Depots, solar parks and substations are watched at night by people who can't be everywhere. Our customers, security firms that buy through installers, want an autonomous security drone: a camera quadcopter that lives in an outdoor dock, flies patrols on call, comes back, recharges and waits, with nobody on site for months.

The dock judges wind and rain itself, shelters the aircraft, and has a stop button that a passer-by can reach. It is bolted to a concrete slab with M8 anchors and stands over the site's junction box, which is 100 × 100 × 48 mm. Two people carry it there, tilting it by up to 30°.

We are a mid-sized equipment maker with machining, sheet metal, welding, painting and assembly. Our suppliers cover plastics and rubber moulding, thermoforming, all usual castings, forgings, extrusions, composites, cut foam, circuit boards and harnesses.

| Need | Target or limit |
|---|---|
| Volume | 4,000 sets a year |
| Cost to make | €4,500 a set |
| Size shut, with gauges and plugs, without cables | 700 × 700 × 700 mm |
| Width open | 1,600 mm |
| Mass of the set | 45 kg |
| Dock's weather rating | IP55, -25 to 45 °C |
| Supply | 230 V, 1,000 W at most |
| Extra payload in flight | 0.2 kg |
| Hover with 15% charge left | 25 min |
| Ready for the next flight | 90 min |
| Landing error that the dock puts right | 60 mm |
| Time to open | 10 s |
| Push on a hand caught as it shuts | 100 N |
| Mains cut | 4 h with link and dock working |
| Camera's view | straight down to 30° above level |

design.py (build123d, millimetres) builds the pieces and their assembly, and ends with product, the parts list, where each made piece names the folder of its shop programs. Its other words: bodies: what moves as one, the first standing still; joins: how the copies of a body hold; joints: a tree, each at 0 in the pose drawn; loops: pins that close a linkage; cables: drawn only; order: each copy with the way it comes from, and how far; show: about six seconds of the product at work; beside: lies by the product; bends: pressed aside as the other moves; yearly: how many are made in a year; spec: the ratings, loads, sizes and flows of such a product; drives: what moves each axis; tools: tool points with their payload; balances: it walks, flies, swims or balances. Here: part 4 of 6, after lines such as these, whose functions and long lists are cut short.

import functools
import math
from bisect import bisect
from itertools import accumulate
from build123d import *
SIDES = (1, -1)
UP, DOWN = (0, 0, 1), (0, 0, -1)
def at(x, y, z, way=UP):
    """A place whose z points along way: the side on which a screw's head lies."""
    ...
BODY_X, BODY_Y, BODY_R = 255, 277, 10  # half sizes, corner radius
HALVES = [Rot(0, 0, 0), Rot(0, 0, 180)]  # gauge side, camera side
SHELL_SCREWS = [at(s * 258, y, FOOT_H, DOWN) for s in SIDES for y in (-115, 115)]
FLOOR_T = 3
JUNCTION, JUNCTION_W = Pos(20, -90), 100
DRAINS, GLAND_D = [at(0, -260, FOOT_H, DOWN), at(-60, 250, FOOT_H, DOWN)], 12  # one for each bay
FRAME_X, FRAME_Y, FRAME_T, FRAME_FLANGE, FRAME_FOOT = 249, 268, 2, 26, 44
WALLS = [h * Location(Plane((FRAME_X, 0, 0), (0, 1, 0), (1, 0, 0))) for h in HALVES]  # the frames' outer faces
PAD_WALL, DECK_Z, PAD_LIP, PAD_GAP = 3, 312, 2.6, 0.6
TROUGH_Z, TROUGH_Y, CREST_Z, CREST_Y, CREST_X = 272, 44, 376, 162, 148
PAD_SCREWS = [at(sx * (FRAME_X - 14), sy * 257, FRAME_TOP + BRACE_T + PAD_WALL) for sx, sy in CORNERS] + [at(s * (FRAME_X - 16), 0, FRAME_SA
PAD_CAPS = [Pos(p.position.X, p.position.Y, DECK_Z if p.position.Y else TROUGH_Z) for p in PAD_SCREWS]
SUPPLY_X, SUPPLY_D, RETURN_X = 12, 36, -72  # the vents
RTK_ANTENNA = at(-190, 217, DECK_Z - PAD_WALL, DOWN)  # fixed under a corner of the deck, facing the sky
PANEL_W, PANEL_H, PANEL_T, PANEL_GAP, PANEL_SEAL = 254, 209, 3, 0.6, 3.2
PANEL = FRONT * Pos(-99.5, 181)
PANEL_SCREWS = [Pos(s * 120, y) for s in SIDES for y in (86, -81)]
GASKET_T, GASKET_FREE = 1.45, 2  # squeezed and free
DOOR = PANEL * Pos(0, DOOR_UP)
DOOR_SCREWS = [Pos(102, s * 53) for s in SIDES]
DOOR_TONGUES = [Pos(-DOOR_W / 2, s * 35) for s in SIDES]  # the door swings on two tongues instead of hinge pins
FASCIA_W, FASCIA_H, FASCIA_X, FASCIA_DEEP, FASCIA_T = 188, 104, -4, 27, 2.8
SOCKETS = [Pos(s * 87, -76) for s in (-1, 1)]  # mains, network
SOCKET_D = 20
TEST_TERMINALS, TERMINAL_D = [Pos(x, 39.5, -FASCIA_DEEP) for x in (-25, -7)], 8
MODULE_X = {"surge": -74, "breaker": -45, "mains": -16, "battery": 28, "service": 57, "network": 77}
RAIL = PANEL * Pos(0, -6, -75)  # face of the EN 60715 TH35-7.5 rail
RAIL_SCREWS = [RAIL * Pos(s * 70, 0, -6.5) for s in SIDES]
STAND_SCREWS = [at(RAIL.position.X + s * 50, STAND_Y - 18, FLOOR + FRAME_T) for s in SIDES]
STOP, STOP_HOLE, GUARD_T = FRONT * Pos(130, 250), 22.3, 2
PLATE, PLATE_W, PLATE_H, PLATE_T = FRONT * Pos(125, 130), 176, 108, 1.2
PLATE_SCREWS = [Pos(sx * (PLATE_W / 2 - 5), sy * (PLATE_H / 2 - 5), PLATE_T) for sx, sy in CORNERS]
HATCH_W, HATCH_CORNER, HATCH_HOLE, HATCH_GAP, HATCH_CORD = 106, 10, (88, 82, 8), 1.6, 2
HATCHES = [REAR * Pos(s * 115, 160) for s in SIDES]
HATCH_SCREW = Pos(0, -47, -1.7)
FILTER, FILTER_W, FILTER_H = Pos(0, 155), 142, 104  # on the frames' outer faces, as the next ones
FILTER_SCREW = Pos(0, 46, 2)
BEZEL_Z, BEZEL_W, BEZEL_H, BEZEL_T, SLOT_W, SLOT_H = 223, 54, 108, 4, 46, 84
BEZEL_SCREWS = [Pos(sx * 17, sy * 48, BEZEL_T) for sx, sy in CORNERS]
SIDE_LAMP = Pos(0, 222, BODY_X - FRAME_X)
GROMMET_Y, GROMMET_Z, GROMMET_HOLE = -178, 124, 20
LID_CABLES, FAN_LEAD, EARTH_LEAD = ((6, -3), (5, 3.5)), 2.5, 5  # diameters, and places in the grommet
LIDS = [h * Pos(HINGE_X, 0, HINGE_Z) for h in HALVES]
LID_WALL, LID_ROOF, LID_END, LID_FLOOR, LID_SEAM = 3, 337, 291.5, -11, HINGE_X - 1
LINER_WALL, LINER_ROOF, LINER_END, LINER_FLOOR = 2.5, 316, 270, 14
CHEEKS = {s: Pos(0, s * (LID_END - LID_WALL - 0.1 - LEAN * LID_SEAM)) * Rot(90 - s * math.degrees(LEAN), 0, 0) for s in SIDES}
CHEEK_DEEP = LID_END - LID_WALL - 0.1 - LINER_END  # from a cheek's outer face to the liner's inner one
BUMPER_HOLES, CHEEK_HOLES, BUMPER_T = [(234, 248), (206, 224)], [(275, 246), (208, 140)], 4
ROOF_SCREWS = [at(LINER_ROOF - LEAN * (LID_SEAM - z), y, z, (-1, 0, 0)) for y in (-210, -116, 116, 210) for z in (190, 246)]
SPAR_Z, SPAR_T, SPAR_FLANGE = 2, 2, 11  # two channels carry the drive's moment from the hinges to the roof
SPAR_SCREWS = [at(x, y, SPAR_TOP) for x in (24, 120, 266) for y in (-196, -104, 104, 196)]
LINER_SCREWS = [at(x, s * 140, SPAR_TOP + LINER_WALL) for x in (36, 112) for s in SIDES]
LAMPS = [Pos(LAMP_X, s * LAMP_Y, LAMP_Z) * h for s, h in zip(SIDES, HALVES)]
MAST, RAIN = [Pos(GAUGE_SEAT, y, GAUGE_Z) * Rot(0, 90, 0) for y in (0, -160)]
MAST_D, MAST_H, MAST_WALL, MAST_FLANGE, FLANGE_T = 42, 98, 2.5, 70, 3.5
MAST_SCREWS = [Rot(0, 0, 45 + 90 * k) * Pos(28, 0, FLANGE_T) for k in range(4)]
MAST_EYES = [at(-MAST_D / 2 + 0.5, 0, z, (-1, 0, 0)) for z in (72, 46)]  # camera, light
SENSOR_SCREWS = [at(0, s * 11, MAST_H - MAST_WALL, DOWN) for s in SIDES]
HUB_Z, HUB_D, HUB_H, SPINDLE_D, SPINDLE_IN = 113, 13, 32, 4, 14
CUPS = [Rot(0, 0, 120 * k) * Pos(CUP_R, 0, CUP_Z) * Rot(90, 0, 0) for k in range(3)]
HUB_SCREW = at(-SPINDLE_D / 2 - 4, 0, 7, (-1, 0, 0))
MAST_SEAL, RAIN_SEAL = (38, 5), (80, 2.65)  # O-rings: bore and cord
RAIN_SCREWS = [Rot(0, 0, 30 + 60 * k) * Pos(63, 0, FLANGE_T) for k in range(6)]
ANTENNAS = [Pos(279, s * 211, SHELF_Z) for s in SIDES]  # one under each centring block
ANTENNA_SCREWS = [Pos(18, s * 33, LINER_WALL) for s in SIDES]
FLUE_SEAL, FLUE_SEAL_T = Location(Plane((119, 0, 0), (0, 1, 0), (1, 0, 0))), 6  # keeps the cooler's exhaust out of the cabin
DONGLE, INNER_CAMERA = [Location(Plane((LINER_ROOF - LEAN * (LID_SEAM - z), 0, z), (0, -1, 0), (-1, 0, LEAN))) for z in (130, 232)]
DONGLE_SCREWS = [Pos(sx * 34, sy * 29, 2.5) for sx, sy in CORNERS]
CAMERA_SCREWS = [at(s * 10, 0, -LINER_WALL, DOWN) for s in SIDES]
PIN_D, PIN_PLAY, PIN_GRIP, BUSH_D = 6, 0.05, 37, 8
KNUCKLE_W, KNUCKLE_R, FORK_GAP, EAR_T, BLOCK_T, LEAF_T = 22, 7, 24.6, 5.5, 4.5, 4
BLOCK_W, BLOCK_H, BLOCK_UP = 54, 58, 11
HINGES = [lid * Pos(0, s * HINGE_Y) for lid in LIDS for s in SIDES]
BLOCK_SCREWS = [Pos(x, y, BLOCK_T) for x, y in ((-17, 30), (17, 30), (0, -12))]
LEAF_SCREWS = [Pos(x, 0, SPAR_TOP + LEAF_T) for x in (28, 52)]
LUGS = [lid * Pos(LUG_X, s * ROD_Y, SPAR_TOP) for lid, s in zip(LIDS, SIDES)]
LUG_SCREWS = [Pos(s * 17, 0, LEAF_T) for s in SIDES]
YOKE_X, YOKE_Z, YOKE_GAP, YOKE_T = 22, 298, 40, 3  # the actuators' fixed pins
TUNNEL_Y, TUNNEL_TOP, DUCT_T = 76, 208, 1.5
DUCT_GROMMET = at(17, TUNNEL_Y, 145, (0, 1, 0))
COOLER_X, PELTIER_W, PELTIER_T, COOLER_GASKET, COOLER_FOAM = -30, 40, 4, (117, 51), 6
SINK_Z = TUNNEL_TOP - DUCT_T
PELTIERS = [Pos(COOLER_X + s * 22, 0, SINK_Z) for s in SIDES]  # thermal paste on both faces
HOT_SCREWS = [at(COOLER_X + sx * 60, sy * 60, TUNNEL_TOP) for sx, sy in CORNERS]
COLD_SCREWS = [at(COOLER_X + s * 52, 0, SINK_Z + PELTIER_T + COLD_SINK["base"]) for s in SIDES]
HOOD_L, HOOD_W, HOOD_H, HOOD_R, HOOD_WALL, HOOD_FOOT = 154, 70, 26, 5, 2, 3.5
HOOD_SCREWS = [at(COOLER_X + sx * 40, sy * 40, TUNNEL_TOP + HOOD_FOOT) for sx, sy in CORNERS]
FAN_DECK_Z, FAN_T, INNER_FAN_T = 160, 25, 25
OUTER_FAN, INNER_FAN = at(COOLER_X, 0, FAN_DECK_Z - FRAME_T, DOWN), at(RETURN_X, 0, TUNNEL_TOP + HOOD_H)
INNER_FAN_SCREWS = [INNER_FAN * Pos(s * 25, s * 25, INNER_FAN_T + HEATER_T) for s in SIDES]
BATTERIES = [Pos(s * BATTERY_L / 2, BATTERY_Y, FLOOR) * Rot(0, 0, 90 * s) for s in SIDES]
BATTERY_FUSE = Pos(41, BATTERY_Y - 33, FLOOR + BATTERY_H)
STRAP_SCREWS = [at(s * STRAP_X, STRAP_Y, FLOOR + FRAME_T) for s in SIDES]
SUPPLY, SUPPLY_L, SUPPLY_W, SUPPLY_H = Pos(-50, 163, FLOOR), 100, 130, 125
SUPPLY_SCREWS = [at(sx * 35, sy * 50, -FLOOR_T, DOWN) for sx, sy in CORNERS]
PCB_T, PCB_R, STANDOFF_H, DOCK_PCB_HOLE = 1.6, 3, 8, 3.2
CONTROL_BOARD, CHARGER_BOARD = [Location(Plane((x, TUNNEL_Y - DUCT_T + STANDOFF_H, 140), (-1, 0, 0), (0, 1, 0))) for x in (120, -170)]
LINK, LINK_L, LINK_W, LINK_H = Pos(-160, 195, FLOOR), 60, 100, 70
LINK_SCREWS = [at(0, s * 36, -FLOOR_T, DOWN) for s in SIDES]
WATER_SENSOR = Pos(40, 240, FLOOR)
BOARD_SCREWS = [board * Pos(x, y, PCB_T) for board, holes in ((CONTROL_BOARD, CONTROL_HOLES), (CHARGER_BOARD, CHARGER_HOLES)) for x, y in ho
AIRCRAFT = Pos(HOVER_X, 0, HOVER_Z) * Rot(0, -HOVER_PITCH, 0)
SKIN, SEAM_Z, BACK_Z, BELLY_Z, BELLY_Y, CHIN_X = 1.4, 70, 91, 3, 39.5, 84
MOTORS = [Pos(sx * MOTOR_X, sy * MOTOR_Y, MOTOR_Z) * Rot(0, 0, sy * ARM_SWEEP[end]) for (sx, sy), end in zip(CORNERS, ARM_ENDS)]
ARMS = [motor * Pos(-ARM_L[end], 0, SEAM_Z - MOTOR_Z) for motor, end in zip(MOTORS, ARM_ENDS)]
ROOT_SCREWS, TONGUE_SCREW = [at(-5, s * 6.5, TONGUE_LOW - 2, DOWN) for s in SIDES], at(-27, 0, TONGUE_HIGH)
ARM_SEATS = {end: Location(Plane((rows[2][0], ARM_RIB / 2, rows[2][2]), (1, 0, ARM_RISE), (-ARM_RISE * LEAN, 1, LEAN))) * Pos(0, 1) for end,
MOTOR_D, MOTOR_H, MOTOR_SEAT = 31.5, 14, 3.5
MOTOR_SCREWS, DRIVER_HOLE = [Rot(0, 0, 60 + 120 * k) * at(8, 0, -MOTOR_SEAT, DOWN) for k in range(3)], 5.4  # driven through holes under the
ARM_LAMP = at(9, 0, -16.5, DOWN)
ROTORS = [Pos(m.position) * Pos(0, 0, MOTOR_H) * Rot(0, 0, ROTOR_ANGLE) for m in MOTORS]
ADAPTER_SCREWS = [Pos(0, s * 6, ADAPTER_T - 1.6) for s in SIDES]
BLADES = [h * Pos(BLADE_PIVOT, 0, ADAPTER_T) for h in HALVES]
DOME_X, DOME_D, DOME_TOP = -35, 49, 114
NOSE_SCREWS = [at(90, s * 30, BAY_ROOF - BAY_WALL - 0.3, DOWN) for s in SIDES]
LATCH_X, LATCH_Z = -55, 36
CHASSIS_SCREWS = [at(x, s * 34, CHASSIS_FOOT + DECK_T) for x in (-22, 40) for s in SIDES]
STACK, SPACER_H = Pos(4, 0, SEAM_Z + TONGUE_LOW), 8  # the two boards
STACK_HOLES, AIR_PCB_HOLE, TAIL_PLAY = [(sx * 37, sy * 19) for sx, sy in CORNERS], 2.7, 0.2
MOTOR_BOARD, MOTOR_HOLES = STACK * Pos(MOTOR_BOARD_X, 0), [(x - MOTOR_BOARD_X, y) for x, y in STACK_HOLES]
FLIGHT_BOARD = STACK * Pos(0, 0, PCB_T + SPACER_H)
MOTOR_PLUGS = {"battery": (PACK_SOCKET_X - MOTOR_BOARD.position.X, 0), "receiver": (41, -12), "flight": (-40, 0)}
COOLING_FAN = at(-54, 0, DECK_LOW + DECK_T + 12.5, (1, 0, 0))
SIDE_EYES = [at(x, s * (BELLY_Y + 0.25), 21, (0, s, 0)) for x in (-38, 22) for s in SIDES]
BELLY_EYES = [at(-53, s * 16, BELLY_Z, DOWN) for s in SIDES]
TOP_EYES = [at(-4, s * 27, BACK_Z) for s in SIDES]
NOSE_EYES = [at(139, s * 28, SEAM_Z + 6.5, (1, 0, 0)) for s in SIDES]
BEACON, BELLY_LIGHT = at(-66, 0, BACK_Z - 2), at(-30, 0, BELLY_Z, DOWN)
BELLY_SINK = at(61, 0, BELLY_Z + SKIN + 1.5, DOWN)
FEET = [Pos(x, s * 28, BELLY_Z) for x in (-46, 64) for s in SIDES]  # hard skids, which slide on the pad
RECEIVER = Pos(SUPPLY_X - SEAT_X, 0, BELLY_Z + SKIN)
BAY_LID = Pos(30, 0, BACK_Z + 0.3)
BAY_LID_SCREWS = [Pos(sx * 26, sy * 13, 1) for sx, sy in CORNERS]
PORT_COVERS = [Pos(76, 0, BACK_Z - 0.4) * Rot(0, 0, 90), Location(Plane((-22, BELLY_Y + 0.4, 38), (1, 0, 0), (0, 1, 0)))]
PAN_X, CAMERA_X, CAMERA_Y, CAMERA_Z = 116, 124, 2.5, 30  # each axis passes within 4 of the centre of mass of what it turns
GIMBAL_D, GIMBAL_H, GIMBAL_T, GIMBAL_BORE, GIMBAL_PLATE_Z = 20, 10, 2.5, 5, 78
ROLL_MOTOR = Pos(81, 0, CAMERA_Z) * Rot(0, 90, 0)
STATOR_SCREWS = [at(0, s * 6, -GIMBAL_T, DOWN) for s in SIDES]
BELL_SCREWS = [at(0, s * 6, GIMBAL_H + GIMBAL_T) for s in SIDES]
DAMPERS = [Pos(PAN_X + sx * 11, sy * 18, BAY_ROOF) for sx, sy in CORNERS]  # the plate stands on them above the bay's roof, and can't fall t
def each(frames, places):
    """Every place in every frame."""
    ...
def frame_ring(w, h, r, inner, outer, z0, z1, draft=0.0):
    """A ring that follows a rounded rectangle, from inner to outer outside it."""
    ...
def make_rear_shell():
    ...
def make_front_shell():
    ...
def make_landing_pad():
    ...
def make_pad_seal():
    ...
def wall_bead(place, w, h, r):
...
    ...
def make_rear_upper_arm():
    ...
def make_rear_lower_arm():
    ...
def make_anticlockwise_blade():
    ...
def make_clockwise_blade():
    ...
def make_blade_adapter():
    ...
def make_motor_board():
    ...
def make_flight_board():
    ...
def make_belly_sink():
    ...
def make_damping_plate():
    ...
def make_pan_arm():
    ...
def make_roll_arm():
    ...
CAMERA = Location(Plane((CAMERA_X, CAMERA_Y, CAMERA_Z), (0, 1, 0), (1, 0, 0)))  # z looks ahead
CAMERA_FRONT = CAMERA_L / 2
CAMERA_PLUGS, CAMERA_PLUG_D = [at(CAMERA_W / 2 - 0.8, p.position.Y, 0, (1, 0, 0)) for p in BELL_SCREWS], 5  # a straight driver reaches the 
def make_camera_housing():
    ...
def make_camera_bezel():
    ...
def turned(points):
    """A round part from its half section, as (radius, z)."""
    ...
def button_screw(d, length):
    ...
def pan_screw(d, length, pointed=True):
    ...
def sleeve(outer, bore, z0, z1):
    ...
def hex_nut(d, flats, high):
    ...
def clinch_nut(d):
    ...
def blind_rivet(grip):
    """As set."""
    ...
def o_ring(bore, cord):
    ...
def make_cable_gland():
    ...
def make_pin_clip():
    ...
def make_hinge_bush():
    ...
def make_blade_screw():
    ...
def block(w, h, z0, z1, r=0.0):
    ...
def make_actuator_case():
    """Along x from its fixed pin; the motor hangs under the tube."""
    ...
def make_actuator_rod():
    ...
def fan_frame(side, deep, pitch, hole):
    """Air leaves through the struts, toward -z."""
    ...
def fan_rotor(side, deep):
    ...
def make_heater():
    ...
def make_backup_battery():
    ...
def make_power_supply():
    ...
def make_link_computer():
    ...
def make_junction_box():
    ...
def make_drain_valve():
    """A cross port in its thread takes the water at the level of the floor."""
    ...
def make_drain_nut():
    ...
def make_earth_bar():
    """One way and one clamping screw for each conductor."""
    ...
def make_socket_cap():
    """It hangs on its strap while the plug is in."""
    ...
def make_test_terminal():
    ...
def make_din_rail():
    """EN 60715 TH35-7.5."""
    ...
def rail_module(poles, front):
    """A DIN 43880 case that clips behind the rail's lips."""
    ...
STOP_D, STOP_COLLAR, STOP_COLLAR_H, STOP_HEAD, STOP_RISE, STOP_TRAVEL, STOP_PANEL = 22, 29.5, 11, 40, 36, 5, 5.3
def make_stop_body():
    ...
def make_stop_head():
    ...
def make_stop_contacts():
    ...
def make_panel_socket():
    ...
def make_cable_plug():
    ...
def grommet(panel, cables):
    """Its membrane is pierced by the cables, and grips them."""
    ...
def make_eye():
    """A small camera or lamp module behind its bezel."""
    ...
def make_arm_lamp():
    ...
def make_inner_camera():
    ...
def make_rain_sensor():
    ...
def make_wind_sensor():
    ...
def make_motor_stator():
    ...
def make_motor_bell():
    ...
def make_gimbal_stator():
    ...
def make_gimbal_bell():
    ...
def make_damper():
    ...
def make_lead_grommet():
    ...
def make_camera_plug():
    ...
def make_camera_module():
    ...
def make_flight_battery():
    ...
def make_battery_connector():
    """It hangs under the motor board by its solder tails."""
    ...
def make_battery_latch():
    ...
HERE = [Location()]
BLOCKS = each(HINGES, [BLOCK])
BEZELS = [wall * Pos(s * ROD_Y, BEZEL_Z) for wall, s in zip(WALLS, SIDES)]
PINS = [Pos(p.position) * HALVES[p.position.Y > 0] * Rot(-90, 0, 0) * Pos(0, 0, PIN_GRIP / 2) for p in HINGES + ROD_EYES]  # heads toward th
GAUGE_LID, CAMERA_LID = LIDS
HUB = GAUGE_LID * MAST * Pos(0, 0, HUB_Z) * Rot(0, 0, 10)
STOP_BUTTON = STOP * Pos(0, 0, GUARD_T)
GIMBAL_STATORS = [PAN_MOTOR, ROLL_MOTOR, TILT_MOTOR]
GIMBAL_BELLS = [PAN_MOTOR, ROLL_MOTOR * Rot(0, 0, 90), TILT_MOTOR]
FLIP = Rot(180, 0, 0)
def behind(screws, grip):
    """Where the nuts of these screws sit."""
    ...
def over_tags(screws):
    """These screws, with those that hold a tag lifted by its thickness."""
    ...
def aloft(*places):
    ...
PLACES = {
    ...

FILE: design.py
    "Hot sink screw": HOT_SCREWS,
    "Peltier module": PELTIERS,
    "Cooler gasket": [Pos(COOLER_X, 0, SINK_Z)],
    "Cold sink": [COLD_PLACE],
    "Cold sink screw": COLD_SCREWS,
    "Cold hood": [HOOD],
    "Hood gasket": [HOOD],
    "Return gasket": [HOOD * RETURN_WELL * Pos(0, 0, CHIMNEY_H)],
    "Supply gasket": [HOOD * CHIMNEY * Pos(0, 0, CHIMNEY_H)],
    "Hood grommet": [HOOD * HOOD_GROMMET],
    "Air sensor": [HOOD * AIR_SENSOR],
    "Hood screw": HOOD_SCREWS,
    "Inner fan frame": [INNER_FAN],
    "Inner fan impeller": [INNER_FAN],
    "Heater": [INNER_FAN * Pos(0, 0, INNER_FAN_T)],
    "Inner fan screw": INNER_FAN_SCREWS,
    "Backup battery": BATTERIES,
    "Battery fuse": [BATTERY_FUSE],
    "Battery strap": HERE,
    "Strap screw": STRAP_SCREWS,
    "Power supply": [SUPPLY],
    "Supply screw": each([SUPPLY], SUPPLY_SCREWS),
    "Link computer": [LINK],
    "Computer screw": each([LINK], LINK_SCREWS),
    "Junction box": [JUNCTION],
    "Drain valve": DRAINS,
    "Drain nut": behind(DRAINS, FLOOR_T),
    "Gland nut": behind([FLOOR_GLAND], FLOOR_T),
    "Duct grommet": [DUCT_GROMMET],
    "Control board": [CONTROL_BOARD],
    "Charger board": [CHARGER_BOARD],
    "Board standoff": each(BOARD_SCREWS, [Pos(0, 0, -PCB_T - STANDOFF_H)]),
    "Board screw": BOARD_SCREWS,
    "Water sensor": [WATER_SENSOR],
    "Earth gland": [FLOOR_GLAND],
    "Earth bar": [EARTH_BAR],
    "Earth tag": BONDS,
    "Earth screw": EARTH_SCREWS,
    "Rail stand": HERE,
    "Stand screw": over_tags(STAND_SCREWS),
    "DIN rail": [RAIL],
    "Rail screw": RAIL_SCREWS,
    "Rail nut": behind(RAIL_SCREWS, 1 + FRAME_T),
    "Surge protector": [RAIL * Pos(MODULE_X["surge"], 0)],
    "Surge breaker": [RAIL * Pos(MODULE_X["breaker"], 0)],
    "Mains switch": [RAIL * Pos(MODULE_X["mains"], 0)],
    "Battery switch": [RAIL * Pos(MODULE_X["battery"], 0)],
    "Service panel": [RAIL * Pos(MODULE_X["service"], 0)],
    "Network protector": [RAIL * Pos(MODULE_X["network"], 0)],
    "Front shell": HERE,
    "Rear shell": HERE,
    "Shell screw": SHELL_SCREWS,
    "Floor bead": HERE,
    "Hinge bead": each(BLOCKS, [Pos(0, BLOCK_UP)]),
    "Filter bead": each(WALLS, [FILTER]),
    "Bezel bead": BEZELS,
    "Panel insert": each([PANEL * Pos(0, 0, -PANEL_T)], PANEL_SCREWS),
    "Panel gasket": [PANEL * Pos(0, 0, -PANEL_T - GASKET_T)],
    "Tongue plug": each([DOOR], DOOR_TONGUES),
    "Cabinet panel": [PANEL],
    "Panel screw": each([PANEL], PANEL_SCREWS),
    "Door insert": each([DOOR * Pos(0, 0, -PANEL_T)], DOOR_SCREWS),
    "Door gasket": [DOOR * Pos(FASCIA_X, 0, -PANEL_T - GASKET_T)],
    "Cabinet door": [DOOR],
    "Door screw": each([DOOR], DOOR_SCREWS),
    "Test terminal": each([PANEL], TEST_TERMINALS),
    "Terminal nut": [PANEL * p * Pos(0, 0, -FASCIA_T) * FLIP for p in TEST_TERMINALS],
    "Mains socket": [PANEL * SOCKETS[0]],
    "Mains plug": [PANEL * SOCKETS[0]],
    "Network socket": [PANEL * SOCKETS[1]],
    "Network plug": [PANEL * SOCKETS[1]],
    "Socket nut": [PANEL * p * Pos(0, 0, -PANEL_T) * FLIP for p in SOCKETS],
    "Socket cap": each([PANEL], SOCKETS),
    "Stop guard": [STOP],
    "Emergency stop body": [STOP_BUTTON],
    "Emergency stop head": [STOP_BUTTON],
    "Emergency stop nut": [STOP_BUTTON * Pos(0, 0, -STOP_PANEL)],
    "Emergency stop contacts": [STOP_BUTTON],
    "Rating plate": [PLATE],
    "Plate screw": each([PLATE], PLATE_SCREWS),
    "Hatch insert": each(HATCHES, [Pos(0, HATCH_SCREW.position.Y, -PANEL_T)]),
    "Hatch": HATCHES,
    "Hatch seal": each(HATCHES, [Pos(0, 3, -PANEL_T)]),
    "Hatch screw": each(HATCHES, [HATCH_SCREW]),
    "Filter frame": each(WALLS, [FILTER]),
    "Filter screw": each(WALLS, [FILTER * FILTER_SCREW]),
    "Filter nut": behind(each(WALLS, [FILTER * FILTER_SCREW]), 2 + FRAME_T),
    "Rod bezel": BEZELS,
    "Rod flap": BEZELS,
    "Bezel screw": each(BEZELS, BEZEL_SCREWS),
    "Bezel nut": behind(each(BEZELS, BEZEL_SCREWS), 4 + FRAME_T),
    "Side light": [WALLS[0] * SIDE_LAMP],
    "Wall grommet": [wall * Pos(s * GROMMET_Y, GROMMET_Z, BODY_X - FRAME_X) * h for wall, s, h in zip(WALLS, SIDES, HALVES)],
    "Landing pad": HERE,
    "Pad seal": HERE,
    "Charging coil": [Pos(SUPPLY_X, 0, TROUGH_Z - PAD_WALL)],
    "Pad screw": PAD_SCREWS,
    "Pad nut": each(HALVES, TOP_NUTS),
    "Pad cap": PAD_CAPS,
    "Hinge block": BLOCKS,
    "Block screw": each(BLOCKS, BLOCK_SCREWS),
    "Block nut": behind(each(BLOCKS, BLOCK_SCREWS), BLOCK_T + FRAME_T),
    "Hinge leaf": HINGES,
    "Hinge bush": each(HINGES, [at(0, s * KNUCKLE_W / 2, 0, (0, s, 0)) for s in SIDES]),
    "Hinge pin": PINS,
    "Pin clip": each(PINS, [Pos(0, 0, -PIN_GRIP - 0.72) * Rot(0, 0, 90)]),
    "Leaf screw": each(HINGES, LEAF_SCREWS),
    "Gauge lid shell": [GAUGE_LID],
    "Camera lid shell": [CAMERA_LID],
    "Lid spar": LIDS,
    "Spar screw": each(LIDS, SPAR_SCREWS),
    "Drive lug": each(LUGS, [Rot(0, 0, 90)]),
    "Lug screw": each(LUGS, LUG_SCREWS),
    "Spar nut": behind([p for k in (0, 1) for p in each(HINGES[2 * k:2 * k + 2], LEAF_SCREWS) + each([LUGS[k]], LUG_SCREWS)], LEAF_T + SPAR_T),
    "Status lens": each(LIDS, LAMPS),
    "Status lamp": each(each(LIDS, LAMPS), [LAMP_FACE * Pos(0, 1.5, LID_WALL + 1.2)]),
    "Left cheek": each(LIDS, [CHEEKS[1]]),
    "Right cheek": each(LIDS, [CHEEKS[-1]]),
    "Gauge lid liner": [GAUGE_LID],
    "Camera lid liner": [CAMERA_LID],
    "Liner screw": each(LIDS, LINER_SCREWS),
    "Liner nut": behind(each(LIDS, LINER_SCREWS), LINER_WALL + SPAR_T),
    "Roof screw": each(LIDS, ROOF_SCREWS),
    "Cheek screw": each(LIDS, end_screws(CHEEK_HOLES)),
    "Short bumper": [GAUGE_LID * CHEEKS[s] * Pos(0, 0, s * CHEEK_DEEP - BUMPER_T * (s < 0)) for s in SIDES],
    "Tall bumper": [CAMERA_LID * CHEEKS[s] * Pos(0, 0, s * CHEEK_DEEP - BUMPER_T * (s < 0)) for s in SIDES],
    "Bumper screw": each(LIDS, end_screws(BUMPER_HOLES, BUMPER_T)),
    "Seam seal": [CAMERA_LID],
    "Flue seal": each(LIDS, [FLUE_SEAL]),
    "Link antenna": each(LIDS, ANTENNAS),
    "Centring block": each(LIDS, ANTENNAS),
    "Antenna screw": each(each(LIDS, ANTENNAS), ANTENNA_SCREWS),
    "RTK antenna": [RTK_ANTENNA],
    "Dongle box": [CAMERA_LID * DONGLE],
    "Dongle": [CAMERA_LID * DONGLE],
    "Dongle screw": each([CAMERA_LID * DONGLE], DONGLE_SCREWS),
    "Inner camera": [CAMERA_LID * INNER_CAMERA],
    "Inner camera screw": each([CAMERA_LID * INNER_CAMERA], CAMERA_SCREWS),
    "Rain sensor": [GAUGE_LID * RAIN],
    "Rain sensor seal": [GAUGE_LID * RAIN * Pos(0, 0, -3.1)],
    "Mast seal": [GAUGE_LID * MAST * Pos(0, 0, -2.1)],
    "Gauge ring": [GAUGE_LID * RAIN],
    "Ring screw": each([GAUGE_LID * RAIN], RAIN_SCREWS),
    "Wind mast": [GAUGE_LID * MAST],
    "Mast screw": each([GAUGE_LID * MAST], MAST_SCREWS),
    "Mast camera": [GAUGE_LID * MAST * MAST_EYES[0]],
    "Mast light": [GAUGE_LID * MAST * MAST_EYES[1]],
    "Wind sensor": [GAUGE_LID * MAST],
    "Wind spindle": [HUB],
    "Sensor screw": each([GAUGE_LID * MAST], SENSOR_SCREWS),
    "Cup hub": [HUB],
    "Hub screw": [HUB * HUB_SCREW],
    "Wind cup": each([HUB], CUPS),
    "Hull": [AIRCRAFT],
    "Chassis": [AIRCRAFT],
    "Chassis screw": aloft(*CHASSIS_SCREWS),
    "Bay liner": [AIRCRAFT],
    "Top cover": [AIRCRAFT],
    "Nose screw": aloft(*NOSE_SCREWS),
    "Bay lid": aloft(BAY_LID),
    "Bay lid screw": aloft(*each([BAY_LID], BAY_LID_SCREWS)),
    "Port cover": aloft(*PORT_COVERS),
    "Front lower arm": aloft(ARMS[0], ARMS[3]),
    "Front upper arm": aloft(ARMS[0], ARMS[3]),
    "Rear lower arm": aloft(ARMS[1], ARMS[2]),
    "Rear upper arm": aloft(ARMS[1], ARMS[2]),
    "Tongue screw": aloft(*each(ARMS, [TONGUE_SCREW])),
    "Root screw": aloft(*each(ARMS, ROOT_SCREWS)),
    "Arm lamp": aloft(*each(MOTORS, [ARM_LAMP])),
    "Arm antenna": aloft(ARMS[0] * ARM_SEATS["front"], ARMS[3] * ARM_SEATS["front"]),
    "Compass": aloft(ARMS[1] * ARM_SEATS["rear"]),
    "Motor stator": aloft(*MOTORS),
    "Motor bell": aloft(*each(ROTORS, [Pos(0, 0, -MOTOR_H)])),
    "Motor screw": aloft(*each(MOTORS, MOTOR_SCREWS)),
    "Blade adapter": aloft(*ROTORS),
    "Adapter screw": aloft(*each(ROTORS, ADAPTER_SCREWS)),
    "Clockwise blade": aloft(*each(ROTORS[0::2], BLADES)),
    "Anticlockwise blade": aloft(*each(ROTORS[1::2], BLADES)),
    "Blade screw": aloft(*each(ROTORS, BLADES)),
    "Motor board": aloft(MOTOR_BOARD),
    "Board spacer": aloft(*[STACK * Pos(x, y, PCB_T) for x, y in STACK_HOLES]),
    "Flight board": aloft(FLIGHT_BOARD),
    "Stack screw": aloft(*[STACK * Pos(x, y, 2 * PCB_T + SPACER_H) for x, y in STACK_HOLES]),
    "Cooling fan frame": aloft(COOLING_FAN),
    "Cooling fan impeller": aloft(COOLING_FAN),
    "Dome antenna": aloft(Pos(DOME_X, 0, DOME_TOP - SKIN)),
    "Receiver coil": aloft(RECEIVER),
    "Belly sink": aloft(BELLY_SINK),
    "Vision computer": aloft(BELLY_SINK),
    "Vision camera": aloft(*SIDE_EYES, *BELLY_EYES),
    "Upper vision camera": aloft(*TOP_EYES, *NOSE_EYES),
    "Beacon": aloft(BEACON),
    "Belly light": aloft(BELLY_LIGHT),
    "Landing foot": aloft(*FEET),
    "Flight battery": [AIRCRAFT],
    "Battery latch": aloft(Pos(0, 0, LATCH_Z), Pos(0, 0, LATCH_Z) * FLIP),
    "Battery connector": aloft(MOTOR_BOARD * Pos(*MOTOR_PLUGS["battery"])),
    "Lead grommet": aloft(*each(GIMBAL_STATORS, [at(0, 0, -GIMBAL_T, DOWN), at(0, 0, GIMBAL_H + GIMBAL_T)])),
    "Gimbal damper": aloft(*DAMPERS),
    "Damping plate": aloft(Pos(PAN_X, 0, GIMBAL_PLATE_Z)),
    "Gimbal stator": aloft(*GIMBAL_STATORS),
    "Gimbal bell": aloft(*GIMBAL_BELLS),
    "Stator screw": aloft(*each(GIMBAL_STATORS, STATOR_SCREWS)),
    "Bell screw": aloft(*each(GIMBAL_BELLS, BELL_SCREWS)),
    "Pan arm": aloft(Pos(PAN_X, 0, GIMBAL_PLATE_Z - GIMBAL_H) * Rot(90, 0, 0)),
    "Roll arm": aloft(Pos(ROLL_MOTOR.position) * Pos(GIMBAL_H, 0) * Rot(0, 0, 90)),
    "Camera housing": aloft(CAMERA),
    "Camera plug": aloft(*each([CAMERA], CAMERA_PLUGS)),
    "Camera bezel": aloft(CAMERA * Pos(0, 0, CAMERA_FRONT)),
    "Camera module": aloft(CAMERA * Pos(0, 0, CAMERA_FRONT)),
}


def placed(name, piece):
    return [place * piece for place in PLACES[name]]


if __name__ == "__main__":
    assembly = Compound(children=[
        *placed("Base bracket", make_base_bracket()),  # Base bracket
        *placed("Floor plate", make_floor_plate()),  # Floor plate
        *placed("Bracket screw", button_screw(5, 10)),  # Bracket screw
        *placed("Bracket nut", clinch_nut(5)),  # Bracket nut
        *placed("Floor nut", clinch_nut(4)),  # Floor nut
        *placed("Anchor", sleeve(8, 0, 0, 24)),  # Anchor
        *placed("Anchor washer", sleeve(16, 8.4, 0, 1.6)),  # Anchor washer
        *placed("Anchor spring washer", sleeve(14.8, 8.1, 0, 2)),  # Anchor spring washer
        *placed("Anchor nut", hex_nut(8, 13, 6.8)),  # Anchor nut
        *placed("Side frame", make_side_frame()),  # Side frame
        *placed("Frame screw", button_screw(4, 8)),  # Frame screw
        *placed("Rim brace", make_rim_brace()),  # Rim brace
        *placed("Brace screw", button_screw(4, 8)),  # Brace screw
        *placed("Drive beam", make_drive_beam()),  # Drive beam
        *placed("Beam rivet", blind_rivet(2 * FRAME_T)),  # Beam rivet
        *placed("Drive yoke", make_drive_yoke()),  # Drive yoke
        *placed("Yoke rivet", blind_rivet(YOKE_T + FRAME_T)),  # Yoke rivet
        *placed("Actuator case", make_actuator_case()),  # Actuator case
        *placed("Actuator rod", make_actuator_rod()),  # Actuator rod
        *placed("Yoke pin", make_yoke_pin()),  # Yoke pin
        *placed("Yoke clip", make_pin_clip()),  # Yoke clip
        *placed("Air tunnel", make_air_tunnel()),  # Air tunnel
        *placed("Tunnel screw", button_screw(4, 8)),  # Tunnel screw
        *placed("Tunnel bead", make_tunnel_bead()),  # Tunnel bead
        *placed("Fan deck", make_fan_deck()),  # Fan deck
        *placed("Fan deck screw", button_screw(4, 8)),  # Fan deck screw
        *placed("Fan deck nut", clinch_nut(4)),  # Fan deck nut
        *placed("Outer fan frame", fan_frame(120, FAN_T, 105, 4.3)),  # Outer fan frame
        *placed("Outer fan impeller", fan_rotor(120, FAN_T)),  # Outer fan impeller
        *placed("Outer fan screw", button_screw(4, 30)),  # Outer fan screw
        *placed("Hot sink", make_hot_sink()),  # Hot sink
        *placed("Hot sink screw", button_screw(4, 8)),  # Hot sink screw
        *placed("Peltier module", block(PELTIER_W, PELTIER_W, 0, PELTIER_T)),  # Peltier module
        *placed("Cooler gasket", make_cooler_gasket()),  # Cooler gasket
        *placed("Cold sink", make_cold_sink()),  # Cold sink
        *placed("Cold sink screw", button_screw(4, 16)),  # Cold sink screw
        *placed("Cold hood", make_cold_hood()),  # Cold hood
        *placed("Hood gasket", make_hood_gasket()),  # Hood gasket
        *placed("Return gasket", make_return_gasket()),  # Return gasket
        *placed("Supply gasket", make_supply_gasket()),  # Supply gasket
        *placed("Hood grommet", turned([(2, 1.5), (4.5, 1.5), (4.5, 0), (3.5, 0), (3.5, -HOOD_WALL), (4.3, -HOOD_WALL), (3.3, -HOOD_WALL - 1.5), (2, -HOOD_WALL - 1.5)])),  # Hood grommet
        *placed("Air sensor", turned([(0, 3), (4, 3), (4, 0), (2, 0), (2, -10), (0, -10)])),  # Air sensor
        *placed("Hood screw", button_screw(4, 12)),  # Hood screw
        *placed("Inner fan frame", fan_frame(60, INNER_FAN_T, 50, 4.3)),  # Inner fan frame
        *placed("Inner fan impeller", fan_rotor(60, INNER_FAN_T)),  # Inner fan impeller
        *placed("Heater", make_heater()),  # Heater
        *placed("Inner fan screw", pan_screw(3.5, 38)),  # Inner fan screw
        *placed("Backup battery", make_backup_battery()),  # Backup battery
        *placed("Battery fuse", block(34, 14, 0, 14, 3)),  # Battery fuse
        *placed("Battery strap", make_battery_strap()),  # Battery strap
        *placed("Strap screw", button_screw(4, 8)),  # Strap screw
        *placed("Power supply", make_power_supply()),  # Power supply
        *placed("Supply screw", button_screw(4, 8)),  # Supply screw
        *placed("Link computer", make_link_computer()),  # Link computer
        *placed("Computer screw", button_screw(4, 8)),  # Computer screw
        *placed("Junction box", make_junction_box()),  # Junction box
        *placed("Drain valve", make_drain_valve()),  # Drain valve
        *placed("Drain nut", make_drain_nut()),  # Drain nut
        *placed("Gland nut", hex_nut(GLAND_D, 17, 5)),  # Gland nut
        *placed("Duct grommet", grommet(DUCT_T, [(FAN_LEAD, 0)])),  # Duct grommet
        *placed("Control board", make_control_board()),  # Control board
        *placed("Charger board", make_charger_board()),  # Charger board
        *placed("Board standoff", sleeve(4.2, 3, 0, STANDOFF_H)),  # Board standoff
        *placed("Board screw", button_screw(3, 6)),  # Board screw
        *placed("Water sensor", block(40, 24, 0, 10, 3)),  # Water sensor
        *placed("Earth gland", make_cable_gland()),  # Earth gland
        *placed("Earth bar", make_earth_bar()),  # Earth bar
        *placed("Earth tag", sleeve(9, 4.3, 0, TAG_T)),  # Earth tag
        *placed("Earth screw", button_screw(4, 16)),  # Earth screw
        *placed("Rail stand", make_rail_stand()),  # Rail stand
        *placed("Stand screw", button_screw(4, 8)),  # Stand screw
        *placed("DIN rail", make_din_rail()),  # DIN rail
        *placed("Rail screw", button_screw(4, 8)),  # Rail screw
        *placed("Rail nut", clinch_nut(4)),  # Rail nut
        *placed("Surge protector", rail_module(2, "window")),  # Surge protector
        *placed("Surge breaker", rail_module(1, "lever")),  # Surge breaker
        *placed("Mains switch", rail_module(2, "lever")),  # Mains switch
        *placed("Battery switch", rail_module(2, "lever")),  # Battery switch
        *placed("Service panel", rail_module(1, "buttons")),  # Service panel
        *placed("Network protector", rail_module(1, "window")),  # Network protector
        *placed("Front shell", make_front_shell()),  # Front shell
        *placed("Rear shell", make_rear_shell()),  # Rear shell
        *placed("Shell screw", pan_screw(4.8, 16)),  # Shell screw
        *placed("Floor bead", make_floor_bead()),  # Floor bead
        *placed("Hinge bead", wall_bead(PLACES["Hinge bead"][0], BLOCK_W, BLOCK_H, 3)),  # Hinge bead
        *placed("Filter bead", wall_bead(WALLS[0] * FILTER, FILTER_W, FILTER_H, 12)),  # Filter bead

        *placed("Bezel bead", wall_bead(BEZELS[0], BEZEL_W, BEZEL_H, 5)),  # Bezel bead
        *placed("Panel insert", sleeve(5, 4, -4, 0)),  # Panel insert
        *placed("Panel gasket", make_panel_gasket()),  # Panel gasket
        *placed("Tongue plug", make_tongue_plug()),  # Tongue plug
        *placed("Cabinet panel", make_cabinet_panel()),  # Cabinet panel
        *placed("Panel screw", button_screw(4, 8)),  # Panel screw
        *placed("Door insert", sleeve(5, 4, -4, 0)),  # Door insert
        *placed("Door gasket", make_door_gasket()),  # Door gasket
        *placed("Cabinet door", make_cabinet_door()),  # Cabinet door
        *placed("Door screw", button_screw(4, 8)),  # Door screw
        *placed("Test terminal", make_test_terminal()),  # Test terminal
        *placed("Terminal nut", hex_nut(TERMINAL_D, 10, 3)),  # Terminal nut
        *placed("Mains socket", make_panel_socket()),  # Mains socket
        *placed("Mains plug", make_cable_plug()),  # Mains plug
        *placed("Network socket", make_panel_socket()),  # Network socket
        *placed("Network plug", make_cable_plug()),  # Network plug
        *placed("Socket nut", hex_nut(SOCKET_D, 24, 4)),  # Socket nut
        *placed("Socket cap", make_socket_cap()),  # Socket cap
        *placed("Stop guard", make_stop_guard()),  # Stop guard
        *placed("Emergency stop body", make_stop_body()),  # Emergency stop body
        *placed("Emergency stop head", make_stop_head()),  # Emergency stop head
        *placed("Emergency stop nut", sleeve(29, STOP_D, -6, 0)),  # Emergency stop nut
        *placed("Emergency stop contacts", make_stop_contacts()),  # Emergency stop contacts
        *placed("Rating plate", make_rating_plate()),  # Rating plate
        *placed("Plate screw", pan_screw(2.2, 6.5)),  # Plate screw
        *placed("Hatch insert", sleeve(4, 3, -4, 0)),  # Hatch insert
        *placed("Hatch", make_hatch()),  # Hatch
        *placed("Hatch seal", frame_ring(*HATCH_HOLE, -HATCH_GAP, HATCH_CORD - HATCH_GAP, -HATCH_CORD, 0)),  # Hatch seal
        *placed("Hatch screw", button_screw(3, 6)),  # Hatch screw
        *placed("Filter frame", make_filter_frame()),  # Filter frame
        *placed("Filter screw", button_screw(3, 6)),  # Filter screw
        *placed("Filter nut", clinch_nut(3)),  # Filter nut
        *placed("Rod bezel", make_rod_bezel()),  # Rod bezel
        *placed("Rod flap", make_rod_flap()),  # Rod flap
        *placed("Bezel screw", button_screw(3, 8)),  # Bezel screw
        *placed("Bezel nut", clinch_nut(3)),  # Bezel nut
        *placed("Side light", make_eye()),  # Side light
        *placed("Wall grommet", grommet(3.4, LID_CABLES)),  # Wall grommet
        *placed("Landing pad", make_landing_pad()),  # Landing pad
        *placed("Pad seal", make_pad_seal()),  # Pad seal
        *placed("Charging coil", sleeve(76, 44, -5, 0)),  # Charging coil
        *placed("Pad screw", button_screw(4, 12)),  # Pad screw
        *placed("Pad nut", clinch_nut(4)),  # Pad nut
        *placed("Pad cap", make_pad_cap()),  # Pad cap
        *placed("Hinge block", make_hinge_block()),  # Hinge block
        *placed("Block screw", button_screw(5, 10)),  # Block screw
        *placed("Block nut", clinch_nut(5)),  # Block nut
        *placed("Hinge leaf", make_hinge_leaf()),  # Hinge leaf
        *placed("Hinge bush", make_hinge_bush()),  # Hinge bush
        *placed("Hinge pin", make_hinge_pin()),  # Hinge pin
        *placed("Pin clip", make_pin_clip()),  # Pin clip
        *placed("Leaf screw", button_screw(5, 10)),  # Leaf screw
        *placed("Gauge lid shell", make_gauge_lid_shell()),  # Gauge lid shell
        *placed("Camera lid shell", make_camera_lid_shell()),  # Camera lid shell
        *placed("Lid spar", make_lid_spar()),  # Lid spar
        *placed("Spar screw", pan_screw(3.5, 10)),  # Spar screw
        *placed("Drive lug", make_drive_lug()),  # Drive lug
        *placed("Lug screw", button_screw(5, 10)),  # Lug screw
        *placed("Spar nut", clinch_nut(5)),  # Spar nut
        *placed("Status lens", make_status_lens()),  # Status lens
        *placed("Status lamp", block(46, 14, 0, 5, 2)),  # Status lamp
        *placed("Left cheek", make_left_cheek()),  # Left cheek
        *placed("Right cheek", make_right_cheek()),  # Right cheek
        *placed("Gauge lid liner", make_gauge_lid_liner()),  # Gauge lid liner
        *placed("Camera lid liner", make_camera_lid_liner()),  # Camera lid liner
        *placed("Liner screw", button_screw(4, 8)),  # Liner screw
        *placed("Liner nut", clinch_nut(4)),  # Liner nut
        *placed("Roof screw", pan_screw(3.5, 10)),  # Roof screw
        *placed("Cheek screw", pan_screw(2.9, 9.5)),  # Cheek screw
        *placed("Short bumper", make_short_bumper()),  # Short bumper
        *placed("Tall bumper", make_tall_bumper()),  # Tall bumper
        *placed("Bumper screw", pan_screw(2.9, 16)),  # Bumper screw
        *placed("Seam seal", make_seam_seal()),  # Seam seal
        *placed("Flue seal", make_flue_seal()),  # Flue seal
        *placed("Link antenna", block(42, 50, 0, 8, 4)),  # Link antenna
        *placed("Centring block", make_centring_block()),  # Centring block
        *placed("Antenna screw", pan_screw(2.9, 9.5)),  # Antenna screw
        *placed("RTK antenna", block(60, 60, 0, 12, 8)),  # RTK antenna
        *placed("Dongle box", make_dongle_box()),  # Dongle box
        *placed("Dongle", block(26, 62, 0, 10, 3)),  # Dongle
        *placed("Dongle screw", pan_screw(2.9, 9.5)),  # Dongle screw
        *placed("Inner camera", make_inner_camera()),  # Inner camera
        *placed("Inner camera screw", button_screw(3, 8)),  # Inner camera screw
        *placed("Rain sensor", make_rain_sensor()),  # Rain sensor
        *placed("Rain sensor seal", o_ring(*RAIN_SEAL)),  # Rain sensor seal
        *placed("Mast seal", o_ring(*MAST_SEAL)),  # Mast seal
        *placed("Gauge ring", make_gauge_ring()),  # Gauge ring
        *placed("Ring screw", pan_screw(2.9, 9.5)),  # Ring screw
        *placed("Wind mast", make_wind_mast()),  # Wind mast
        *placed("Mast screw", pan_screw(2.9, 9.5)),  # Mast screw
        *placed("Mast camera", make_eye()),  # Mast camera
        *placed("Mast light", make_eye()),  # Mast light
        *placed("Wind sensor", make_wind_sensor()),  # Wind sensor
        *placed("Wind spindle", sleeve(SPINDLE_D, 0, MAST_H + 3.1 - HUB_Z, SPINDLE_IN - 1)),  # Wind spindle
        *placed("Sensor screw", button_screw(3, 8)),  # Sensor screw
        *placed("Cup hub", make_cup_hub()),  # Cup hub
        *placed("Hub screw", sleeve(3, 0, -4, 0)),  # Hub screw
        *placed("Wind cup", make_wind_cup()),  # Wind cup
        *placed("Hull", make_hull()),  # Hull
        *placed("Chassis", make_chassis()),  # Chassis
        *placed("Chassis screw", pan_screw(2.2, 9.5)),  # Chassis screw
        *placed("Bay liner", make_bay_liner()),  # Bay liner
        *placed("Top cover", make_top_cover()),  # Top cover
        *placed("Nose screw", pan_screw(2.2, 9.5)),  # Nose screw
        *placed("Bay lid", make_bay_lid()),  # Bay lid
        *placed("Bay lid screw", pan_screw(2.2, 6.5)),  # Bay lid screw
        *placed("Port cover", make_port_cover()),  # Port cover
        *placed("Front lower arm", make_front_lower_arm()),  # Front lower arm
        *placed("Front upper arm", make_front_upper_arm()),  # Front upper arm
        *placed("Rear lower arm", make_rear_lower_arm()),  # Rear lower arm
        *placed("Rear upper arm", make_rear_upper_arm()),  # Rear upper arm
        *placed("Tongue screw", pan_screw(2.2, 9.5)),  # Tongue screw
        *placed("Root screw", pan_screw(2.2, 13)),  # Root screw
        *placed("Arm lamp", make_arm_lamp()),  # Arm lamp
        *placed("Arm antenna", block(36, 5, 0, 0.8)),  # Arm antenna
        *placed("Compass", block(14, 10, 0, 2.5)),  # Compass
        *placed("Motor stator", make_motor_stator()),  # Motor stator
        *placed("Motor bell", make_motor_bell()),  # Motor bell
        *placed("Motor screw", button_screw(2.5, 8)),  # Motor screw
        *placed("Blade adapter", make_blade_adapter()),  # Blade adapter
        *placed("Adapter screw", pan_screw(2, 6, False)),  # Adapter screw
        *placed("Clockwise blade", make_clockwise_blade()),  # Clockwise blade
        *placed("Anticlockwise blade", make_anticlockwise_blade()),  # Anticlockwise blade
        *placed("Blade screw", make_blade_screw()),  # Blade screw
        *placed("Motor board", make_motor_board()),  # Motor board
        *placed("Board spacer", sleeve(5, 2.7, 0, SPACER_H)),  # Board spacer
        *placed("Flight board", make_flight_board()),  # Flight board
        *placed("Stack screw", pan_screw(2.2, 16)),  # Stack screw
        *placed("Cooling fan frame", fan_frame(25, 10, 20, 2.8)),  # Cooling fan frame
        *placed("Cooling fan impeller", fan_rotor(25, 10)),  # Cooling fan impeller
        *placed("Dome antenna", sleeve(34, 0, -18, 0)),  # Dome antenna
        *placed("Receiver coil", sleeve(56, 24, 0, 4)),  # Receiver coil
        *placed("Belly sink", make_belly_sink()),  # Belly sink
        *placed("Vision computer", block(30, 40, -6, 0, 2)),  # Vision computer
        *placed("Vision camera", make_eye()),  # Vision camera
        *placed("Upper vision camera", make_eye()),  # Upper vision camera
        *placed("Beacon", make_eye()),  # Beacon
        *placed("Belly light", make_eye()),  # Belly light
        *placed("Landing foot", make_landing_foot()),  # Landing foot
        *placed("Flight battery", make_flight_battery()),  # Flight battery
        *placed("Battery latch", make_battery_latch()),  # Battery latch
        *placed("Battery connector", make_battery_connector()),  # Battery connector
        *placed("Lead grommet", make_lead_grommet()),  # Lead grommet
        *placed("Gimbal damper", make_damper()),  # Gimbal damper
        *placed("Damping plate", make_damping_plate()),  # Damping plate
        *placed("Gimbal stator", make_gimbal_stator()),  # Gimbal stator
        *placed("Gimbal bell", make_gimbal_bell()),  # Gimbal bell
        *placed("Stator screw", pan_screw(2, 6, False)),  # Stator screw
        *placed("Bell screw", pan_screw(2, 6, False)),  # Bell screw
        *placed("Pan arm", make_pan_arm()),  # Pan arm
        *placed("Roll arm", make_roll_arm()),  # Roll arm
        *placed("Camera housing", make_camera_housing()),  # Camera housing
        *placed("Camera plug", make_camera_plug()),  # Camera plug
        *placed("Camera bezel", make_camera_bezel()),  # Camera bezel
        *placed("Camera module", make_camera_module()),  # Camera module
    ])


def tapped(places, d, pitch, start, end):
    """The tapped holes of a bought unit, from start to end under the heads of its screws."""
    return [{"male": False, "d": d, "pitch": pitch, "from": list((p * Pos(0, 0, -start)).position), "to": list((p * Pos(0, 0, -end)).position)} for p in places]


def thread(male, d, pitch, z0, z1):
    return {"male": male, "d": d, "pitch": pitch, "from": [0, 0, z0], "to": [0, 0, z1]}


PIECES = {
    "Base bracket": {"folder": "base_bracket", "material": "mild steel S235", "finish": "black paint"},
    "Floor plate": {"folder": "floor_plate", "material": "aluminium 5052-H32", "finish": "aluminium"},
    "Bracket screw": {"bought": "ISO7380 M5x10 with thread lock", "material": "stainless steel 304", "finish": "stainless steel"},
    "Bracket nut": {"bought": "CLINCH M5"},
    "Floor nut": {"bought": "CLINCH M4"},
    "Anchor": {"bought": "sleeve anchor M8 for a 12 x 60 hole, its stud above the slab", "material": "stainless steel 304", "finish": "stainless steel", "grams": 10, "threads": [thread(True, 8, 1.25, 0, 24)]},
    "Anchor washer": {"bought": "ISO7089 M8", "material": "stainless steel 304"},
    "Anchor spring washer": {"bought": "spring lock washer DIN 127 for M8, pressed flat", "material": "stainless steel 304", "finish": "stainless steel", "grams": 1.6},
    "Anchor nut": {"bought": "ISO4032 M8", "material": "stainless steel 304"},
    "Side frame": {"folder": "side_frame", "material": "galvanised steel DX51D", "finish": "zinc steel"},
    "Frame screw": {"bought": "ISO7380 M4x8 with thread lock", "material": "stainless steel 304", "finish": "stainless steel"},
    "Rim brace": {"folder": "rim_brace", "material": "galvanised steel DX51D", "finish": "zinc steel"},
    "Brace screw": {"bought": "ISO7380 M4x8 with thread lock", "material": "stainless steel 304", "finish": "stainless steel"},
    "Drive beam": {"folder": "drive_beam", "material": "galvanised steel DX51D", "finish": "zinc steel"},
    "Beam rivet": {"bought": "blind rivet ISO 15983 4.8 x 10", "material": "stainless steel 304", "finish": "stainless steel", "grams": 1.6, "set": True},
    "Drive yoke": {"folder": "drive_yoke", "material": "galvanised steel DX51D", "finish": "zinc steel"},
    "Yoke rivet": {"bought": "blind rivet ISO 15983 4.8 x 10", "material": "stainless steel 304", "finish": "stainless steel", "grams": 1.6, "set": True},
    "Actuator case": {"bought": "electric linear actuator 24 V 1.5 A, 500 N, 20 mm/s, stroke 150, self-locking, with Hall encoder and end switches", "material": "aluminium", "finish": "black anodised", "grams": 640},
    "Actuator rod": {"bought": "electric linear actuator 24 V 1.5 A, 500 N, 20 mm/s, stroke 150, self-locking, with Hall encoder and end switches", "material": "aluminium", "finish": "aluminium", "grams": 110},
    "Yoke pin": {"folder": "yoke_pin", "material": "stainless steel 304", "finish": "stainless steel"},
    "Yoke clip": {"bought": "DIN6799 5", "material": "stainless steel 304"},
    "Air tunnel": {"folder": "air_tunnel", "material": "aluminium 5052-H32", "finish": "aluminium"},
    "Tunnel screw": {"bought": "ISO7380 M4x8 with thread lock", "material": "stainless steel 304", "finish": "stainless steel"},
    "Tunnel bead": {"bought": "polyurethane sealant, gunned bead", "material": "rubber", "finish": "black rubber"},
    "Fan deck": {"folder": "fan_deck", "material": "galvanised steel DX51D", "finish": "zinc steel"},
    "Fan deck screw": {"bought": "ISO7380 M4x8 with thread lock", "material": "stainless steel 304", "finish": "stainless steel"},
    "Fan deck nut": {"bought": "CLINCH M4"},
    "Outer fan frame": {"bought": "axial fan 120 x 120 x 25, 24 V 11 W, 220 m3/h, 120 Pa, IP68", "material": "PBT-GF30", "finish": "black plastic", "grams": 95},
    "Outer fan impeller": {"bought": "axial fan 120 x 120 x 25, 24 V 11 W, 220 m3/h, 120 Pa, IP68", "material": "PBT-GF30", "finish": "black plastic", "grams": 60},
    "Outer fan screw": {"bought": "ISO7380 M4x30 with thread lock", "material": "stainless steel 304", "finish": "stainless steel"},
    "Hot sink": {"folder": "hot_sink", "material": "aluminium 6063-T6", "finish": "aluminium"},
    "Hot sink screw": {"bought": "ISO7380 M4x8 with thread lock", "material": "stainless steel 304", "finish": "stainless steel"},
    "Peltier module": {"bought": "thermoelectric module TEC1-12706, 40 x 40 x 4, 14 V 5 A", "material": "ceramic", "finish": "white plastic", "grams": 25},
    "Cooler gasket": {"folder": "cooler_gasket", "material": "foam", "finish": "black rubber"},
    "Cold sink": {"folder": "cold_sink", "material": "aluminium 6063-T6", "finish": "aluminium"},
    "Cold sink screw": {"bought": "ISO7380 M4x16", "material": "stainless steel 304", "finish": "stainless steel"},
    "Cold hood": {"folder": "cold_hood", "material": "PC-ABS V0", "finish": "black plastic"},
    "Hood gasket": {"folder": "hood_gasket", "material": "foam", "finish": "black rubber"},
    "Return gasket": {"folder": "return_gasket", "material": "foam", "finish": "black rubber"},
    "Supply gasket": {"folder": "supply_gasket", "material": "foam", "finish": "black rubber"},
    "Hood grommet": {"bought": "EPDM grommet 4 x 7 for a 2 mm wall", "material": "rubber EPDM", "finish": "black rubber", "grams": 0.2},
    "Air sensor": {"bought": "sealed NTC air temperature probe 10 k, 4 x 10", "material": "PA6", "finish": "black plastic", "grams": 0.4},
    "Hood screw": {"bought": "ISO7380 M4x12", "material": "stainless steel 304", "finish": "stainless steel"},
    "Inner fan frame": {"bought": "axial fan 60 x 60 x 25, 24 V 11 W, 90 m3/h, 350 Pa, IP68", "material": "PBT-GF30", "finish": "black plastic", "grams": 65},
    "Inner fan impeller": {"bought": "axial fan 60 x 60 x 25, 24 V 11 W, 90 m3/h, 350 Pa, IP68", "material": "PBT-GF30", "finish": "black plastic", "grams": 35},
    "Heater": {"bought": "insulated PTC air heater 24 V 100 W, potted to IP67 in a PPS frame, with 70 C thermostat and thermal fuse", "material": "aluminium", "finish": "aluminium", "grams": 45},
    "Inner fan screw": {"bought": "TAPPING 3.5x38", "material": "stainless steel 304", "finish": "stainless steel"},
    "Backup battery": {"bought": "sealed lead-acid battery 12 V 12 Ah, 151 x 98 x 95", "material": "ABS", "finish": "black plastic", "grams": 3600},
    "Battery fuse": {"bought": "in-line holder with blade fuse 32 V 25 A", "material": "PA6 V0", "finish": "black plastic", "grams": 10},
    "Battery strap": {"folder": "battery_strap", "material": "galvanised steel DX51D", "finish": "zinc steel"},
    "Strap screw": {"bought": "ISO7380 M4x8 with thread lock", "material": "stainless steel 304", "finish": "stainless steel"},
    "Power supply": {"bought": "enclosed power supply 100-240 V to 24 V 20 A and 28 V 10 A, with battery charger and changeover", "material": "aluminium", "finish": "aluminium", "grams": 1400, "threads": tapped(SUPPLY_SCREWS, 4, 0.7, FLOOR_T, FLOOR_T + 7)},
    "Supply screw": {"bought": "ISO7380 M4x8 with thread lock", "material": "stainless steel 304", "finish": "stainless steel"},
    "Link computer": {"bought": "fanless embedded computer with gigabit Ethernet, video radio and RTK receiver, 24 V 15 W", "material": "aluminium", "finish": "black anodised", "grams": 450, "threads": tapped(LINK_SCREWS, 4, 0.7, FLOOR_T, FLOOR_T + 7)},
    "Computer screw": {"bought": "ISO7380 M4x8 with thread lock", "material": "stainless steel 304", "finish": "stainless steel"},
    "Junction box": {"bought": "steel junction box 100 x 100 x 48, with terminals for mains and network", "material": "steel", "finish": "grey paint", "grams": 300},
    "Drain valve": {"bought": "drain and vent plug M12 x 1.5", "material": "PA6", "finish": "white plastic", "grams": 5.3, "threads": [thread(True, GLAND_D, 1.5, -9, 0)]},
    "Drain nut": {"bought": "castellated lock nut M12 x 1.5 for a drain plug", "material": "PA6", "finish": "white plastic", "grams": 0.6, "threads": [thread(False, GLAND_D, 1.5, 0, 5)]},
    "Gland nut": {"bought": "gland lock nut M12 x 1.5", "material": "PA6", "finish": "white plastic", "grams": 0.8, "threads": [thread(False, GLAND_D, 1.5, 0, 5)]},
    "Duct grommet": {"bought": "EPDM membrane grommet 20 for a 1.5 mm wall", "material": "rubber EPDM", "finish": "black rubber", "grams": 1.5},
    "Control board": {"folder": "control_board", "material": "FR4", "finish": "green plastic"},
    "Charger board": {"folder": "charger_board", "material": "FR4", "finish": "green plastic"},
    "Board standoff": {"bought": "STANDOFF M3x8"},
    "Board screw": {"bought": "ISO7380 M3x6", "material": "stainless steel 304", "finish": "stainless steel"},
    "Water sensor": {"bought": "water, temperature and humidity sensor 3.3 V", "material": "ABS", "finish": "white plastic", "grams": 12},
    "Earth gland": {"bought": "GLAND M12", "material": "PA6", "finish": "black plastic"},
    "Earth bar": {"bought": "earth terminal bar, 6 ways to 16 mm2", "material": "brass", "finish": "tin", "grams": 38},
    "Earth tag": {"bought": "toothed ring terminal M4, 2.5 mm2", "material": "copper", "finish": "tin", "grams": 0.25},
    "Earth screw": {"bought": "ISO7380 M4x16 with thread lock", "material": "stainless steel 304", "finish": "stainless steel"},
    "Rail stand": {"folder": "rail_stand", "material": "galvanised steel DX51D", "finish": "zinc steel"},
    "Stand screw": {"bought": "ISO7380 M4x8 with thread lock", "material": "stainless steel 304", "finish": "stainless steel"},
    "DIN rail": {"bought": "top-hat rail EN 60715 35 x 7.5, 190 long", "material": "steel", "finish": "zinc steel", "grams": 65},
    "Rail screw": {"bought": "ISO7380 M4x8 with thread lock", "material": "stainless steel 304", "finish": "stainless steel"},
    "Rail nut": {"bought": "CLINCH M4"},
    "Surge protector": {"bought": "surge protector type 2, 1+1 poles with N-PE spark gap, 275 V 20 kA", "material": "PA6 V0", "finish": "light grey plastic", "grams": 200},
    "Surge breaker": {"bought": "circuit breaker 230 V C16, 1 pole", "material": "PA6 V0", "finish": "light grey plastic", "grams": 105},
    "Mains switch": {"bought": "mains switch and residual-current circuit breaker 230 V C10 30 mA, 2 poles", "material": "PA6 V0", "finish": "light grey plastic", "grams": 210},
    "Battery switch": {"bought": "circuit breaker 60 V DC C20, 2 poles", "material": "PA6 V0", "finish": "light grey plastic", "grams": 210},
    "Service panel": {"bought": "rail module with three push buttons and USB socket", "material": "PA6 V0", "finish": "light grey plastic", "grams": 50},
    "Network protector": {"bought": "Ethernet surge protector, RJ45", "material": "PA6 V0", "finish": "light grey plastic", "grams": 80},
    "Front shell": {"folder": "front_shell", "material": "ASA", "finish": "#d6d5dc plastic"},
    "Rear shell": {"folder": "rear_shell", "material": "ASA", "finish": "#d6d5dc plastic"},
    "Shell screw": {"bought": "TAPPING 4.8x16", "material": "stainless steel 304", "finish": "stainless steel"},
    "Floor bead": {"bought": "polyurethane sealant, gunned bead", "material": "rubber", "finish": "black rubber"},
    "Hinge bead": {"bought": "polyurethane sealant, gunned bead", "material": "rubber", "finish": "black rubber"},
    "Filter bead": {"bought": "polyurethane sealant, gunned bead", "material": "rubber", "finish": "black rubber"},
    "Bezel bead": {"bought": "polyurethane sealant, gunned bead", "material": "rubber", "finish": "black rubber"},
    "Panel insert": {"bought": "INSERT M4x4"},
    "Panel gasket": {"folder": "panel_gasket", "material": "foam", "finish": "black rubber"},
    "Tongue plug": {"folder": "tongue_plug", "material": "rubber EPDM", "finish": "black rubber"},
    "Cabinet panel": {"folder": "cabinet_panel", "material": "PC V0", "finish": "#d6d5dc plastic"},
    "Panel screw": {"bought": "ISO7380 M4x8", "material": "stainless steel 304", "finish": "stainless steel"},
    "Door insert": {"bought": "INSERT M4x4"},
    "Door gasket": {"folder": "door_gasket", "material": "foam", "finish": "black rubber"},
    "Cabinet door": {"folder": "cabinet_door", "material": "PC V0", "finish": "#d6d5dc plastic"},
    "Door screw": {"bought": "ISO7380 M4x8", "material": "stainless steel 304", "finish": "stainless steel"},
    "Test terminal": {"bought": "insulated 4 mm safety socket, M8 x 0.75", "material": "PA6", "finish": "black plastic", "grams": 3, "threads": [thread(True, TERMINAL_D, 0.75, -16, 0)]},
    "Terminal nut": {"bought": "panel nut M8 x 0.75", "material": "brass", "finish": "nickel", "grams": 0.9, "threads": [thread(False, TERMINAL_D, 0.75, 0, 3)]},
    "Mains socket": {"bought": "sealed circular panel socket M20, IP67, 3 pins, 250 V 20 A", "material": "PA6", "finish": "chrome", "grams": 25, "threads": [thread(True, SOCKET_D, 1, -16, 0), thread(True, SOCKET_D, 1, 3, 15)]},
    "Mains plug": {"bought": "sealed circular cable plug M20 with cord grip, IP67, 3 pins, 250 V 20 A", "material": "PA6", "finish": "black plastic", "grams": 35, "threads": [thread(False, SOCKET_D, 1, 4, 15)]},
    "Network socket": {"bought": "sealed circular panel socket M20, IP67, RJ45", "material": "PA6", "finish": "chrome", "grams": 25, "threads": [thread(True, SOCKET_D, 1, -16, 0), thread(True, SOCKET_D, 1, 3, 15)]},
    "Network plug": {"bought": "sealed circular cable plug M20 with cord grip, IP67, RJ45", "material": "PA6", "finish": "chrome", "grams": 35, "threads": [thread(False, SOCKET_D, 1, 4, 15)]},
    "Socket nut": {"bought": "panel nut M20 x 1", "material": "brass", "finish": "nickel", "grams": 6, "threads": [thread(False, SOCKET_D, 1, 0, 4)]},
    "Socket cap": {"bought": "dust cap with strap for an M20 panel socket", "material": "rubber EPDM", "finish": "black rubber", "grams": 3},
    "Stop guard": {"folder": "stop_guard", "material": "PC", "finish": "#f2c318 plastic"},
    "Emergency stop body": {"bought": "outdoor emergency stop button 22 mm for panels to 6 mm, low mushroom head, 2 NC, 24 V 6 A, IP65", "material": "PA6", "finish": "black plastic", "grams": 14, "threads": [thread(True, STOP_D, 1.5, -13, -0.5)]},
